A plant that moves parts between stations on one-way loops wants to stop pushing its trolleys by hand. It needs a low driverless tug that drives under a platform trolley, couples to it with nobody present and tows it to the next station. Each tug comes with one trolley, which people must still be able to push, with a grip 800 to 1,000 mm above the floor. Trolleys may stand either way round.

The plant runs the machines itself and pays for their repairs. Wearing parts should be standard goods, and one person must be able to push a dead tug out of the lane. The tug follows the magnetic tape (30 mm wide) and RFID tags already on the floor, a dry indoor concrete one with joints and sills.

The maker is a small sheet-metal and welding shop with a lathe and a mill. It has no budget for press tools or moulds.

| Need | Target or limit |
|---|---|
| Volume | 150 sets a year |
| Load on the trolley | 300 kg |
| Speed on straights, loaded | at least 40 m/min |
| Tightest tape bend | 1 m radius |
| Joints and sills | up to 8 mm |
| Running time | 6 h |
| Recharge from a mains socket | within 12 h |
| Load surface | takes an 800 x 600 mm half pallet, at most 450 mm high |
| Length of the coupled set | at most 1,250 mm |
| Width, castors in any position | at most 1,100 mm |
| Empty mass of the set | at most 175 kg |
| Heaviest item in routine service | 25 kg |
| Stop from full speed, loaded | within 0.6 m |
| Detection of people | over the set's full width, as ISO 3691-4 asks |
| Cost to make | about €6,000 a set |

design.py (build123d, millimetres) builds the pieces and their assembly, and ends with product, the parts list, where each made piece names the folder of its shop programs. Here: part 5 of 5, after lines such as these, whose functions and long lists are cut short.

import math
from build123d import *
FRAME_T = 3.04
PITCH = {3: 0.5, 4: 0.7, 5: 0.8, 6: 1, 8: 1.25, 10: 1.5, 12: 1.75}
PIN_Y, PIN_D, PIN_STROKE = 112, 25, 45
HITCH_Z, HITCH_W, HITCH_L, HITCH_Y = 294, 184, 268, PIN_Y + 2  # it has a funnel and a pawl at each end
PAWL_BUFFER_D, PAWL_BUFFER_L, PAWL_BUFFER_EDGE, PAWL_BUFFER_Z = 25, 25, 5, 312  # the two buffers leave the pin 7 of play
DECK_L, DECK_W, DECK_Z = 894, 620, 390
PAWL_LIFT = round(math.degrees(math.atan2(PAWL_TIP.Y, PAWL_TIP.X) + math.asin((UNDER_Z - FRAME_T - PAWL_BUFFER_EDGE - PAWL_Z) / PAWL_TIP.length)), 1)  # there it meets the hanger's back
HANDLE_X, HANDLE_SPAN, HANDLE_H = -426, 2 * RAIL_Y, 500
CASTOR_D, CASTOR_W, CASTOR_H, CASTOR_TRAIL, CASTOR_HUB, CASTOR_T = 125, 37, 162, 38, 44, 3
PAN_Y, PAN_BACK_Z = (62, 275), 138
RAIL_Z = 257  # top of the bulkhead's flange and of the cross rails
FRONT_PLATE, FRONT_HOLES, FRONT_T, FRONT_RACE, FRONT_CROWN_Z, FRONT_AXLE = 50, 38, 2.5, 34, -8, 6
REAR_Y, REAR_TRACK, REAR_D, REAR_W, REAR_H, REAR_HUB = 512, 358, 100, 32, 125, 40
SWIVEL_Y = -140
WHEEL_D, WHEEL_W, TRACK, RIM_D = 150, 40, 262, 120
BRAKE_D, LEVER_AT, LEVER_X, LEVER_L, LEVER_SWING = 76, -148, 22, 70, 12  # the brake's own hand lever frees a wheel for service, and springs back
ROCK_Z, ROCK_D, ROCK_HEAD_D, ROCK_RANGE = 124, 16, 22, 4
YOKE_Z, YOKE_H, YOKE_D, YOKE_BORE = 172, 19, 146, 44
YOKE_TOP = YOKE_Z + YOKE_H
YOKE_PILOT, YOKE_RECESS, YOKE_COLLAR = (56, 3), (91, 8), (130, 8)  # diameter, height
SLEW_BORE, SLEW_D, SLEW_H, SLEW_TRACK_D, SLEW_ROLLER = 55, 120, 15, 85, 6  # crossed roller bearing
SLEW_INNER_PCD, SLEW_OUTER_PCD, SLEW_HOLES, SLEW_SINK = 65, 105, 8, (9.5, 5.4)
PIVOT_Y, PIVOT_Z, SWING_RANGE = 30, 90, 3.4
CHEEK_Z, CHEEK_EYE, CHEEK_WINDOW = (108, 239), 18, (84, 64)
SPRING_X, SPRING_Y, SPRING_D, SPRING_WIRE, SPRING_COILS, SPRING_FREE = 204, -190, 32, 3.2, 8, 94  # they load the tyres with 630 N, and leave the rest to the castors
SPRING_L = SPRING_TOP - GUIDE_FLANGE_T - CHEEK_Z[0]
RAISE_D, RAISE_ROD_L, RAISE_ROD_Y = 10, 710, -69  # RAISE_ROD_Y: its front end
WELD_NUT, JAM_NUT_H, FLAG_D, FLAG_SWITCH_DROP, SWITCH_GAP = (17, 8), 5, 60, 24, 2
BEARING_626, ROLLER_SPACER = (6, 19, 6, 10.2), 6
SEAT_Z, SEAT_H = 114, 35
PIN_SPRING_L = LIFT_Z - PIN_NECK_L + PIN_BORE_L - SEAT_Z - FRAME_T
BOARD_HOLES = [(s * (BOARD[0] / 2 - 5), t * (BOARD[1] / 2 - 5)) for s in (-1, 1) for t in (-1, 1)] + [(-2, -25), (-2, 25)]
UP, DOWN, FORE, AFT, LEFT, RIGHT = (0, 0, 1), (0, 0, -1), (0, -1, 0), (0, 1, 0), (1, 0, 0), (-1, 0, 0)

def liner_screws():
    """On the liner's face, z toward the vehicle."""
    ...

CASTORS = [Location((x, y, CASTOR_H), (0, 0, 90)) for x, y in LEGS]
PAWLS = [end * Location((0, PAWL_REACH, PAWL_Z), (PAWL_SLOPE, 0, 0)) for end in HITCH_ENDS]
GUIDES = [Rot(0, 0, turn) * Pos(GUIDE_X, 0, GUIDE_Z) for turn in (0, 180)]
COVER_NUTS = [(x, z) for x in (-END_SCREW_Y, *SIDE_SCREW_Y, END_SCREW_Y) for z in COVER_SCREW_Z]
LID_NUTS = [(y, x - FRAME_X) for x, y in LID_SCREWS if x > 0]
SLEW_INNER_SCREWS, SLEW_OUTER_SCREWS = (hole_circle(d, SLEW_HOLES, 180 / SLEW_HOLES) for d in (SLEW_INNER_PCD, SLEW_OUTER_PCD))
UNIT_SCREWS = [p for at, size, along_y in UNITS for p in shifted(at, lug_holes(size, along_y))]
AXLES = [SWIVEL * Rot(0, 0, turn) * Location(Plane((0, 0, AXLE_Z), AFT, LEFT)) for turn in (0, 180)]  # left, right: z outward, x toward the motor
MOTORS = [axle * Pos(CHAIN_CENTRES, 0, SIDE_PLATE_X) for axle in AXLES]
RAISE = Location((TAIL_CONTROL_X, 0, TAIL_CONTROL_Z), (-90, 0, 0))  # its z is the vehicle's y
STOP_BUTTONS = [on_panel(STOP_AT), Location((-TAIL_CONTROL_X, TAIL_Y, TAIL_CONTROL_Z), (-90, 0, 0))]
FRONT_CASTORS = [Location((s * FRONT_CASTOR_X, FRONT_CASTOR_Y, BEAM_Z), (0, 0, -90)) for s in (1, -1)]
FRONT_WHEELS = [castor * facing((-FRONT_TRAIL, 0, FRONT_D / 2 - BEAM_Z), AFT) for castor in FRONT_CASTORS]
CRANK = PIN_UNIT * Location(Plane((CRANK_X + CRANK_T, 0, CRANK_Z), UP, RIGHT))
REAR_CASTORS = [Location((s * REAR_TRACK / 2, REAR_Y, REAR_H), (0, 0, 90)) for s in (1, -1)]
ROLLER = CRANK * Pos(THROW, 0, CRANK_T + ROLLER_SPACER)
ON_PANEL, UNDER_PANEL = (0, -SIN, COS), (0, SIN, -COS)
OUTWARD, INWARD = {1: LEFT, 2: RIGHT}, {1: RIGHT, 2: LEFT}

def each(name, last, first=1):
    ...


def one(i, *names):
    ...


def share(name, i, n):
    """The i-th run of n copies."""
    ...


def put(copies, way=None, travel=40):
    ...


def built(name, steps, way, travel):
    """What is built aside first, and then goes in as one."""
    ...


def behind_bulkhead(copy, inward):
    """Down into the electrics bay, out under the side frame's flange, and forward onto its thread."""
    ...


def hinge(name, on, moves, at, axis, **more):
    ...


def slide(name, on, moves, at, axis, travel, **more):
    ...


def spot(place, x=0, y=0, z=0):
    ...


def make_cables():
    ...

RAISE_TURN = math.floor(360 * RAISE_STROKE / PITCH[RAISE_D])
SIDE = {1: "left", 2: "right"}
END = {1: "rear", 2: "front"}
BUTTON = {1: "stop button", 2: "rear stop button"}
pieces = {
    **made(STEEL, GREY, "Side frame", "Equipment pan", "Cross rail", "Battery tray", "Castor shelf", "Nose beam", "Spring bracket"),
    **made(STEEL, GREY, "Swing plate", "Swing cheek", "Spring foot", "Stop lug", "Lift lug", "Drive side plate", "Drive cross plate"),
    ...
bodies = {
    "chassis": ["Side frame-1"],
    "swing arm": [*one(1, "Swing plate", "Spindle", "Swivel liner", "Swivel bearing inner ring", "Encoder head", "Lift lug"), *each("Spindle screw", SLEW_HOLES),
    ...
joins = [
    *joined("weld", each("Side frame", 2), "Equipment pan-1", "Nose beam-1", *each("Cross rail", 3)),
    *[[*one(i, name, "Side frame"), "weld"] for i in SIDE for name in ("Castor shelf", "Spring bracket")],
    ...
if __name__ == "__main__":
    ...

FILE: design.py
    joints = [
        hinge("suspension", "chassis", "swing arm", (0, PIVOT_Y, PIVOT_Z), RIGHT, range=[-SWING_RANGE, SWING_RANGE]),
        hinge("swivel", "swing arm", "yoke", (0, SWIVEL_Y, YOKE_TOP + SLEW_H / 2), UP, range=[-90, 90]),
        hinge("rock", "yoke", "drive housing", (0, SWIVEL_Y, ROCK_Z), AFT, range=[-ROCK_RANGE, ROCK_RANGE], holds_by="load"),
        {"name": "drive lift", "type": "screw", "on": "chassis", "moves": "lift screw", "at": spot(RAISE, z=PAN_Y[0] + FRAME_T + WELD_NUT[1] / 2), "axis": AFT, "pitch": PITCH[RAISE_D],
         "range": [0, RAISE_TURN], "after": {"suspension": SWING_RANGE}},
        *[hinge(f"{side} brake lever", "drive housing", f"{side} brake lever", spot(MOTORS[i - 1], z=LEVER_AT), (AFT, FORE)[i - 1], range=[0, LEVER_SWING], holds_by="hand") for i, side in SIDE.items()],
        *[hinge(f"{side} wheel", "drive housing", f"{side} wheel", spot(AXLES[i - 1], z=TRACK / 2), LEFT) for i, side in SIDE.items()],
        *[hinge(f"{side} motor", "drive housing", f"{side} motor shaft", spot(MOTORS[i - 1]), LEFT) for i, side in SIDE.items()],
        *[hinge(f"{side} rear wheel", "chassis", f"{side} rear wheel", spot(REAR_CASTORS[i - 1], z=REAR_D / 2 - REAR_H), LEFT) for i, side in SIDE.items()],
        *[hinge(f"{side} front swivel", "chassis", f"{side} front fork", spot(FRONT_CASTORS[i - 1], z=FRONT_CROWN_Z), UP) for i, side in SIDE.items()],
        *[hinge(f"{side} front wheel", f"{side} front fork", f"{side} front wheel", spot(FRONT_WHEELS[i - 1]), LEFT) for i, side in SIDE.items()],
        hinge("pin crank", "chassis", "crank", spot(CRANK), LEFT),
        hinge("cam roller", "crank", "cam roller", spot(ROLLER, z=BEARING_626[2] / 2), LEFT),
        slide("tow pin", "chassis", "tow pin", (0, PIN_Y, RAIL_Z), UP, [-PIN_STROKE, 0]),
        *[slide(button, "chassis", button, spot(STOP_BUTTONS[i - 1], z=15), (UNDER_PANEL, FORE)[i - 1], [0, 5]) for i, button in BUTTON.items()],  # spring and turn to release lie inside the bought switch
        # The trolley stands on its own castors, and the vehicle drives through between its side guides: a slide
        slide("uncouple", "chassis", "trolley", (0, PIN_Y, HITCH_Z), AFT, [-150, 1000], comes_out=True, after={"pin crank": 180}),
        *[hinge(f"{end} pawl", "trolley", f"{end} pawl", spot(PAWLS[i - 1]), INWARD[i], range=[0, PAWL_LIFT]) for i, end in END.items()],
        *[hinge(f"castor swivel {i}", "trolley", f"castor fork {i}", spot(castor), UP) for i, castor in enumerate(CASTORS, 1)],
        *[hinge(f"castor wheel {i}", f"castor fork {i}", f"castor wheel {i}", spot(castor, -CASTOR_TRAIL, 0, CASTOR_D / 2 - CASTOR_H), LEFT) for i, castor in enumerate(CASTORS, 1)],
    ]

    frame_steps = [
        *[{"group": f"{side} frame", "steps": [put(f"Side frame-{i}"), put(share("Cover clinch nut", i, len(COVER_NUTS)), INWARD[i]), put(share("Lid clinch nut", i, len(LID_NUTS)), DOWN, 15)]} for i, side in SIDE.items()],
        put("@left frame"),
        *built("pan", [put("Equipment pan-1"), put(each("Plate standoff", 4), DOWN), put(each("Rail clinch nut", 4)[::2], DOWN), put("Lift weld nut-1", AFT)], RIGHT, 40),
        *built("front rail", [put("Cross rail-1"), put(each("Rail clinch nut", 4)[1::2], DOWN)], RIGHT, 40),
        put(["Nose beam-1", *each("Cross rail", 3, 2), "Spring bracket-1"], RIGHT), put("@right frame", RIGHT), put("Spring bracket-2", LEFT),
        put("Battery tray-1", AFT, 340), put(each("Castor shelf", 2), AFT, 160),
        *[put(share(name, i + (name == "Cable clip"), 2), INWARD[i]) for name in ("Clip stud", "Cable clip", "Clip nut") for i in SIDE],
        *[put(each(name, 4, 3), UP) for name in ("Earth stud", "Earth lug", "Earth nut")], put(each("Rail bush", 2), FORE, 20),
        put("Inductive switch-3", FORE), put("Switch lock nut-5", FORE), put("Switch lock nut-6", AFT, 20),
        put(each("Cable gland", 4), FORE, 20), put(each("Gland nut", 4, 3), AFT, 20), *[behind_bulkhead(f"Gland nut-{i}", OUTWARD[i]) for i in SIDE],
        *[step for i, side in SIDE.items() for step in (
            {"group": f"{side} rod end", "steps": [put(one(i, "Rod end", "Rod end ball")), put(f"Rod end nut-{i}", AFT), put(f"Rod end washer-{i}", AFT)]},
            {"put": [f"@{side} rod end"], "path": [(0, -40, 0), (30 * INWARD[i][0], 0, 0), (0, 0, -80)]})],
        *[behind_bulkhead(f"{name}-{i + 2}", INWARD[i]) for name in ("Rod end washer", "Rod end nut") for i in SIDE],
    ]

    drive_steps = [
        put("Drive side plate-1"), put(each("Drive cross plate", 2), RIGHT), put("Drive side plate-2", RIGHT),
        *[step for i, way in ((1, AFT), (2, FORE)) for step in built(f"jack screw {i}", [put(f"Jack screw-{i}"), put(f"Jack nut-{i}", [-v for v in way], 20)], way, 20)],
        *[step for i, side in SIDE.items() for step in (
            *built(f"{side} cartridge", [
                put(f"Hub housing-{i}"), put(one(i, "Fixed bearing outer ring", "Fixed bearing inner ring"), OUTWARD[i]), put(f"Hub circlip-{i}", OUTWARD[i]),
                *built(f"{side} axle", [put(f"Axle-{i}"), put(one(i, "Floating bearing outer ring", "Floating bearing inner ring"), OUTWARD[i], 145), put(f"Bearing spacer-{i}", OUTWARD[i], 145)], INWARD[i], 145),
            ], OUTWARD[i], 70),
            put(share("Hub screw", i, 4), OUTWARD[i]))],
        *built("cross-head", [put("Cross-head-1"), put("Rocking bush-1", FORE), put("Rocking bush-2", AFT)], UP, 60),
        put(each("Shim ring", 2), UP), put("Rocking pin-1", FORE, 120), put("Shim ring-3", AFT, 20), put("Rocking pin circlip-1", AFT, 20),
        *[step for i in SIDE for step in (put(one(i, "Gearmotor", "Gearmotor shaft", "Brake lever"), INWARD[i], 260), put(share("Gearmotor screw", i, 4), OUTWARD[i], 60))],
        *[step for i, side in SIDE.items() for step in (
            put(f"Sprocket spacer-{i}", OUTWARD[i], 80), put(one(i, "Axle key", "Motor key"), UP, 80), put(one(i, "Wheel sprocket", "Motor sprocket"), OUTWARD[i], 70),
            put(f"Sprocket set screw-{i}", UP, 60), {"put": [f"Chain-{i}"], "in_place": "wound"}, put(f"Chain guard-{i}", OUTWARD[i], 95), put(share("Chain guard screw", i, 2), UP),  # the chain is laid round open, and closed by its link
            put(one(i, "Wheel hub", "Tyre"), OUTWARD[i], 50),
            put(f"Wheel washer-{i}", OUTWARD[i]), put(f"Wheel lock washer-{i}", OUTWARD[i]), put(f"Wheel bolt-{i}", OUTWARD[i]))],
        *built("sensor bracket", [put("Tape sensor bracket-1"), put(each("Sensor clinch nut", 2), UP)], FORE, 40),
        put(each("Sensor bracket screw", 2), FORE), put("Tape sensor-1", DOWN), put(each("Tape sensor screw", 2), DOWN),
        put(each("Cable clip", 2), UP), put(each("Clip screw", 2), UP),
        *built("yoke", [put("Yoke-1"), put("Swivel stop pin-1", AFT), put("Encoder ring-1", UP)], UP, 40), put(each("Yoke screw", 4), UP), put("Swivel grommet-1", UP),
        put(one(1, "Swivel bearing outer ring", "Swivel bearing inner ring"), UP), put(each("Swivel bearing screw", SLEW_HOLES), UP),
        *built("spindle", [put("Spindle-1"), put("Swivel liner-1", UP)], UP, 40),
        *built("swing arm", [
            put("Swing plate-1"), put("Swing cheek-1", LEFT), put("Swing cheek-2", RIGHT), put(each("Spring foot", 2), DOWN), put(each("Stop lug", 2), DOWN), put("Lift lug-1", AFT),
            put(each("Swivel buffer", 2), AFT, 20), put("Encoder head-1", DOWN), put(each("Encoder screw", 2), UP),
        ], UP, 180),
        put(each("Spindle screw", SLEW_HOLES), UP), put(each("Suspension spring", 2), UP), put(each("Spring guide", 2), UP, 80),
    ]

    electrics_steps = [
        put("Electrics plate-1"), put([*each("Motor driver", 2), *each("Contactor", 2), *one(1, "Precharge resistor", "Safety relay", "Main fuse", "Converter")], UP),
        put(each("Unit screw", len(UNIT_SCREWS)), UP, 90),
        put(each("Board standoff", len(BOARD_HOLES)), UP), put("Control board-1", UP), put(each("Board screw", len(BOARD_HOLES)), UP),
    ]

    pin_steps = [
        put("Pin frame-1"), put(one(1, "Pin gearmotor", "Pin gearmotor shaft"), LEFT), put(each("Pin gearmotor screw", 4), RIGHT, 20),
        *built("crank", [put("Crank-1"), put("Cam roller spacer-1", RIGHT), put(one(1, "Cam roller outer ring", "Cam roller inner ring"), RIGHT), put("Cam roller screw-1", RIGHT)], RIGHT, 20),
        put("Crank set screw-1", DOWN, 70),
        put(each("Inductive switch", 2), RIGHT), put(each("Switch lock nut", 2), RIGHT), put(each("Switch lock nut", 4, 3), LEFT, 20),
        put("Linear bush-1", UP, 70), put(each("Linear bush screw", 4), UP),
        *built("tow pin", [put("Tow pin-1"), put("Lifting plate-1", DOWN), put("Tow pin circlip-1", DOWN)], DOWN, 230),
        *built("spring seat", [put("Spring seat-1"), put(each("Seat clinch nut", 2), LEFT), put(each("Seat clinch nut", 4, 3), RIGHT),
                               put("Spring rod-1", UP), put("Spring rod screw-1", DOWN), put("Pin spring-1", UP, 110)], DOWN, 170),
        put(each("Spring seat screw", 2), RIGHT), put(each("Spring seat screw", 4, 3), LEFT),
    ]

    front_steps = [
        put("Front shell-1"), *built("panel", [put("Sloped panel-1"), put(each("Panel clinch nut", 4), UNDER_PANEL)], ON_PANEL, 40),
        put("Bumper rail-1", FORE), put([*each("Earth stud", 2), *each("Weld stud", 6)], AFT), put(each("Earth lug", 2), AFT), put(each("Earth nut", 2), AFT),
        put("Bumper-1", FORE), put(each("Bumper nut", 2), AFT), put([*each("Range sensor", 2), *each("Head lamp", 2)], FORE), put([*each("Range sensor nut", 2), *each("Fitting nut", 2)], AFT),
        put(["Speaker-1", *each("Terminal box", 2)], AFT), put(each("Stud nut", 6), AFT),
        put(one(1, "Battery meter", "Meter hood", "Meter window"), ON_PANEL), put(one(1, "Charging socket", "Mains fuse holder"), ON_PANEL), put(each("Socket screw", 2), ON_PANEL),
        put([*each("Panel nut", 4), "Fitting nut-3"], UNDER_PANEL, 35),
        *built("face plate", [
            put("Face plate-1"), put(one(1, "Touch screen", "Screen glass"), ON_PANEL), put(one(1, "Emergency stop body", "Emergency stop head"), ON_PANEL), put(one(1, "Main switch", "Main switch rocker"), ON_PANEL),
            put(["Amber lamp-1", "Green lamp-1", *each("Small button", 2)], ON_PANEL, 50), put([*each("Screen nut", 4), *each("Control nut", 4), *each("Small button nut", 2)], UNDER_PANEL, 50),
            put(one(1, "Emergency stop contacts", "Main switch contacts"), UNDER_PANEL),
        ], ON_PANEL, 60),
        put(each("Face plate screw", 4), ON_PANEL),
    ]

    trolley_steps = [
        put("Deck-1"), put(each("Deck long tube", 2), DOWN), put(each("Deck short tube", 4), DOWN), put(each("Leg", 4), DOWN), put(each("Leg bracket", 4), DOWN, 240),
        put(each("Castor pad", 4), DOWN), put(each("Side guide", 2), DOWN), put("Handle-1", UP, 60), put(each("Handle plug", 2), DOWN, 20),
        put(each("Tube cap", 2), LEFT, 20), put(each("Tube cap", 4, 3), RIGHT, 20),
        *[step for i in SIDE for step in (put(f"Guide liner-{i}", INWARD[i]), *[put(f"Liner screw-{4 * i - 3 + k}", tuple(Plane(GUIDES[i - 1] * place).z_dir)) for k, place in enumerate(liner_screws())])],
        *built("hitch", [put("Hitch hanger-1"), put(each("Hitch plate", 2), DOWN),
                         *[step for i, end in END.items() for step in built(f"{end} pawl", [
                             put(f"Pawl sleeve-{i}"), *[put(f"{name}-{i}", (FORE, AFT)[i - 1]) for name in ("Hitch pawl", "Pawl nose", "Pawl buffer")]], (AFT, FORE)[i - 1], 170)],
                         put(each("Pawl rod", 2), LEFT, 200), put(each("Pawl rod pin", 4), DOWN, 20)], DOWN, 60),
        put(each("Hitch bolt", 2), UP), put(each("Hitch nut", 2), DOWN),
        *[put(one(i, "Castor head", "Castor fork", "Castor wheel"), DOWN) for i in range(1, 5)],
    ]

    product = {
        "name": "Under-ride tugging AGV with platform trolley",
        "yearly": 150,
        "pieces": pieces,
        "bodies": bodies,
        "joins": joins,
        "joints": joints,
        "stops": [
            {"joint": "swivel", "at": -90, "between": ["Swivel stop pin-1", "Swivel buffer-1"]},
            {"joint": "swivel", "at": 90, "between": ["Swivel stop pin-1", "Swivel buffer-2"]},
            {"joint": "suspension", "at": -SWING_RANGE, "between": ["Spring foot-1", "Guide post-1"]},
            {"joint": "suspension", "at": SWING_RANGE, "between": ["Spring foot-1", "Spring guide-1"]},
            {"joint": "drive lift", "at": 0, "between": ["Lift jam nut-2", "Lift weld nut-1"]},
            {"joint": "drive lift", "at": RAISE_TURN, "between": one(1, "Lift collar", "Lift lug")},
            {"joint": "rock", "at": -ROCK_RANGE, "between": ["Cross-head-1", "Hub housing-1"]},
            {"joint": "rock", "at": ROCK_RANGE, "between": ["Cross-head-1", "Hub housing-2"]},
            *[{"joint": f"{end} pawl", "at": 0, "between": one(i, "Pawl nose", "Hitch plate")} for i, end in END.items()],
            *[{"joint": f"{end} pawl", "at": PAWL_LIFT, "between": [f"Pawl buffer-{i}", "Hitch hanger-1"]} for i, end in END.items()],
            *[{"joint": button, "at": 5, "between": one(i, "Emergency stop head", "Emergency stop body")} for i, button in BUTTON.items()],
        ],
        "couples": [
            *[{"follows": f"{side} motor", "drive": f"{side} wheel", "between": one(i, "Motor sprocket", "Wheel sprocket"), "belt": f"Chain-{i}"} for i, side in SIDE.items()],
        ],
        "followers": [{"joint": "tow pin", "between": ["Lifting plate-1", "Cam roller outer ring-1"], "toward": 1},
                      *[{"joint": f"{end} pawl", "between": [f"Hitch pawl-{i}", "Tow pin-1"], "toward": -1} for i, end in END.items()]],
        "springs": [
            *[{"copy": f"Suspension spring-{i}", "from": ["swing arm", (x, SPRING_Y, CHEEK_Z[0])], "to": ["chassis", (x, SPRING_Y, CHEEK_Z[0] + SPRING_L)]} for i, x in ((1, SPRING_X), (2, -SPRING_X))],
            {"copy": "Pin spring-1", "from": ["chassis", (0, PIN_Y, SEAT_Z + FRAME_T)], "to": ["tow pin", (0, PIN_Y, SEAT_Z + FRAME_T + PIN_SPRING_L)]},
        ],
        "drives": [
            *[{"joint": f"{side} wheel", "by": one(i, "Gearmotor", "Gearmotor shaft"), "rated": 16, "peak": 32, "speed": 600, "brake": True} for i, side in SIDE.items()],
            {"joint": "pin crank", "by": one(1, "Pin gearmotor", "Pin gearmotor shaft"), "rated": 4, "peak": 7, "speed": 180, "brake": False},
        ],
        "tools": [{"on": "Deck-1", "at": (0, 0, DECK_Z), "payload_kg": 300}],
        "rolls": {"along": FORE, "wheels": [*[[f"{side} wheel", f"Tyre-{i}"] for i, side in SIDE.items()], *[[f"{side} rear wheel", f"Rear wheel-{i}"] for i, side in SIDE.items()],
                                            *[[f"{side} front wheel", f"Front castor wheel-{i}"] for i, side in SIDE.items()], *[[f"castor wheel {i}", f"Castor wheel-{i}"] for i in range(1, 5)]]},
        # Rails: the battery gives 25.6 V, 60 A through its own fuse and the shrouded plug to the covered fuse block, whose minus bus takes all returns.
        #   The 40 A fuse and two contactors in series feed the drive rail, 2 x 22 A at peak, to both motor drivers.
        #   The first contactor closes alone, and the drivers charge through the resistor across the second; that one follows half a second later.
        #   The 7.5 A fuse and the main switch feed the converter. Its 24 V, 6 A rail supplies safety controller, contactors, brakes and control board: 4.6 A at most.
        #   Mains: inlet, 4 A panel fuse, charger. The charger gives 29.2 V, 8 A through its relay and the 15 A fuse, so the inlet's pins are dead when no cord is in.
        #   Earth: inlet to front shell, shell to frame, frame to charger, each core on a stud of its own under a spring-locked nut. The covers' screws bear on seats masked from the powder.
        # Each gearmotor's phases, Hall encoder and brake hang on its driver by one orange torsion-rated hybrid cable; the board commands the drivers over CAN (blue).
        # Stop circuit (yellow), 16 of the safety controller's 20 inputs: front and rear stop button (2 each), bumper (2), both range sensors' 0.6 m stop zone (2), the charger's inhibit,
        #   the drive lift's switch, reset button, the contactors' mirror contacts, both drivers' slow-speed outputs (2), and the board's 24 V outputs RUN and DOCK.
        #   Its outputs: the drivers' torque (STO, 2), the brakes' supply, the contactors (2) and the pin motor's feed. It resets only if both contactors have opened.
        #   Stop button, stop zone or RUN: the drivers brake at 0.85 m/s2, which takes 0.45 m from 0.79 m/s with 300 kg, and 1 s later the outputs fall. Bumper, charger or lift: they fall at once.
        #   Docking: a floor tag before each station makes the board slow down and give DOCK. The stop zones are then muted, for 30 s at most, and only while both drivers
        #   report under 0.15 m/s; the bumper stays live. Tags also hold the vehicle to 0.3 m/s in curves and where people share its way. It drives forward only.
        # Pin gearmotor (1.3 A): the board's bridge driver, which limits it to 2.4 A. The pin's two inductive switches, the range sensors' warning outputs and the buttons: its 24 V inputs.
        # Lamps: its low-side outputs. Tape sensor and steering encoder: CAN. Screen, speaker and tag reader: RS-485. The front fittings come through the terminal boxes and looms.
        # A dead vehicle: 13 turns of the knob on the tail lift the braked tyres 10 off the floor, and it is pushed and steered on its front castors.
        "cables": make_cables(),
        "order": [
            *frame_steps,
            *built("drive unit", drive_steps, DOWN, 260), put("Pivot bolt-1", LEFT), put("Pivot bolt-2", RIGHT), put(each("Guide post", 2), DOWN, 130),
            *[put(one(i, "Rear castor bracket", "Rear wheel"), DOWN, 90) for i in SIDE], put(each("Rear castor bolt", 8), DOWN, 80),
            put("Reader pad-1", DOWN), put("Tag reader-1", DOWN), put(each("Tag reader screw", 2), DOWN),
            {"group": "electrics", "steps": electrics_steps}, {"put": ["@electrics"], "path": [(0, 0, 72), (0, 130, 0), (0, 0, 150)]}, put(each("Electrics plate screw", 4), UP, 220),
            {"put": ["Battery plug-1", *each("Battery plug pole", 2)], "path": [(0, -39, 0), (0, 0, 180)]}, put(each("Battery plug screw", 2), FORE, 20),
            put(each("Battery guide pin", 2), AFT), put(each("Guide pin nut", 2), FORE, 15),
            *built("pin unit", pin_steps, UP, 190), put(each("Pin frame screw", 4), UP),
            put("Lift jam nut-2", UP), put("Lift flag-1", UP, 70), put("Lift jam nut-3", UP), put("Lift rod-1", AFT, RAISE_ROD_L),  # the rod is spun in through nuts and flag, which are then locked on it
            *[{"put": [copy], "path": [(0, -out, 0), (0, 0, 50)]} for copy, out in (("Lift collar-1", 19), ("Lift jam nut-1", 9))],
            put("Charger-1", FORE, 150), put(each("Charger screw", 2), DOWN),
            *[put(one(i, "Front castor plate", "Front castor fork", "Front castor wheel"), DOWN) for i in SIDE], put(each("Front castor screw", 8), DOWN, 80),
            *built("front", front_steps, FORE, 200), put(each("Shell shim", 2), AFT), put(each("End cover screw", 2), LEFT), put(each("End cover screw", 4, 3), RIGHT),
            put("Battery-1", AFT, 340), *built("strap", [put("Battery strap-1"), put("Battery pad-1", FORE, 20)], AFT, 40), put(each("Battery strap screw", 2), AFT),
            *built("rear cover", [put("Rear cover-1"), put(each("Door clinch nut", 4), FORE), put(one(2, "Emergency stop body", "Emergency stop head"), AFT),
                                  put("Control nut-5", FORE), put("Emergency stop contacts-2", FORE)], AFT, 110),
            put(each("End cover screw", 6, 5), LEFT), put(each("End cover screw", 8, 7), RIGHT), put("Lift jam nut-4", AFT), put("Lift knob-1", AFT),
            put("Battery door-1", AFT), put(each("Door screw", 4), AFT),
            *[step for i in SIDE for step in (put(f"Side cover-{i}", OUTWARD[i]), put(share("Side cover screw", i, 8), OUTWARD[i]))],
            *built("lid", [put("Lid-1"), put("Wiper ring-1", UP)], UP, 60), put(each("Lid screw", 6), UP),
            *built("trolley", trolley_steps, UP, 340),
        ],
        "show": [
            {"move": {"roll": 450}, "seconds": 1},
            {"move": {"swivel": 50}, "seconds": 0.6},
            {"move": {"swivel": 0}, "seconds": 0.6},
            {"move": {"pin crank": 180}, "seconds": 1},
            {"move": {"uncouple": -150}, "seconds": 0.5},
            {"move": {"pin crank": 360}, "seconds": 1},
            {"move": {"roll": 600, "uncouple": 0}, "seconds": 1.2},
            {"move": {"pin crank": 540}, "seconds": 1},
            {"move": {"roll": 1500, "uncouple": 900}, "seconds": 1.5},
        ],
        "tolerances": {
            "Yoke": {"general": "ISO 2768-mK", "datums": [(0, SLEW_D / 2 - 3, YOKE_H), (0, SLEW_D / 2, YOKE_H + YOKE_COLLAR[1] / 2)],
                     "features": [{"at": (x, y, YOKE_H / 2), "d": 5, "position": 0.2} for x, y in SLEW_OUTER_SCREWS]},
        },
        "carries": [{"on": ["Deck-1"], "newtons": 3000}],
        "spec": {
            "grams": 135000,  # an estimate: 100 kg of vehicle and 35 kg of trolley
            "volts": 24, "watts": 250, "run_hours": 6,
            "loads": [
                {"on": "Tow pin-1", "newtons": 900, "way": AFT, "at": (0, PIN_Y, PAWL_BUFFER_Z)},  # picking up a standing trolley at 0.15 m/s, on the buffer
                {"on": "Tow pin-1", "newtons": 1300, "way": FORE, "at": (0, PIN_Y, PAWL_BUFFER_Z)},  # the tyres skid, and the trolley runs up onto the buffer
                {"on": "Handle-1", "newtons": 400, "way": LEFT, "at": (HANDLE_X, 0, DECK_Z + HANDLE_H)},
            ],
        },
    }
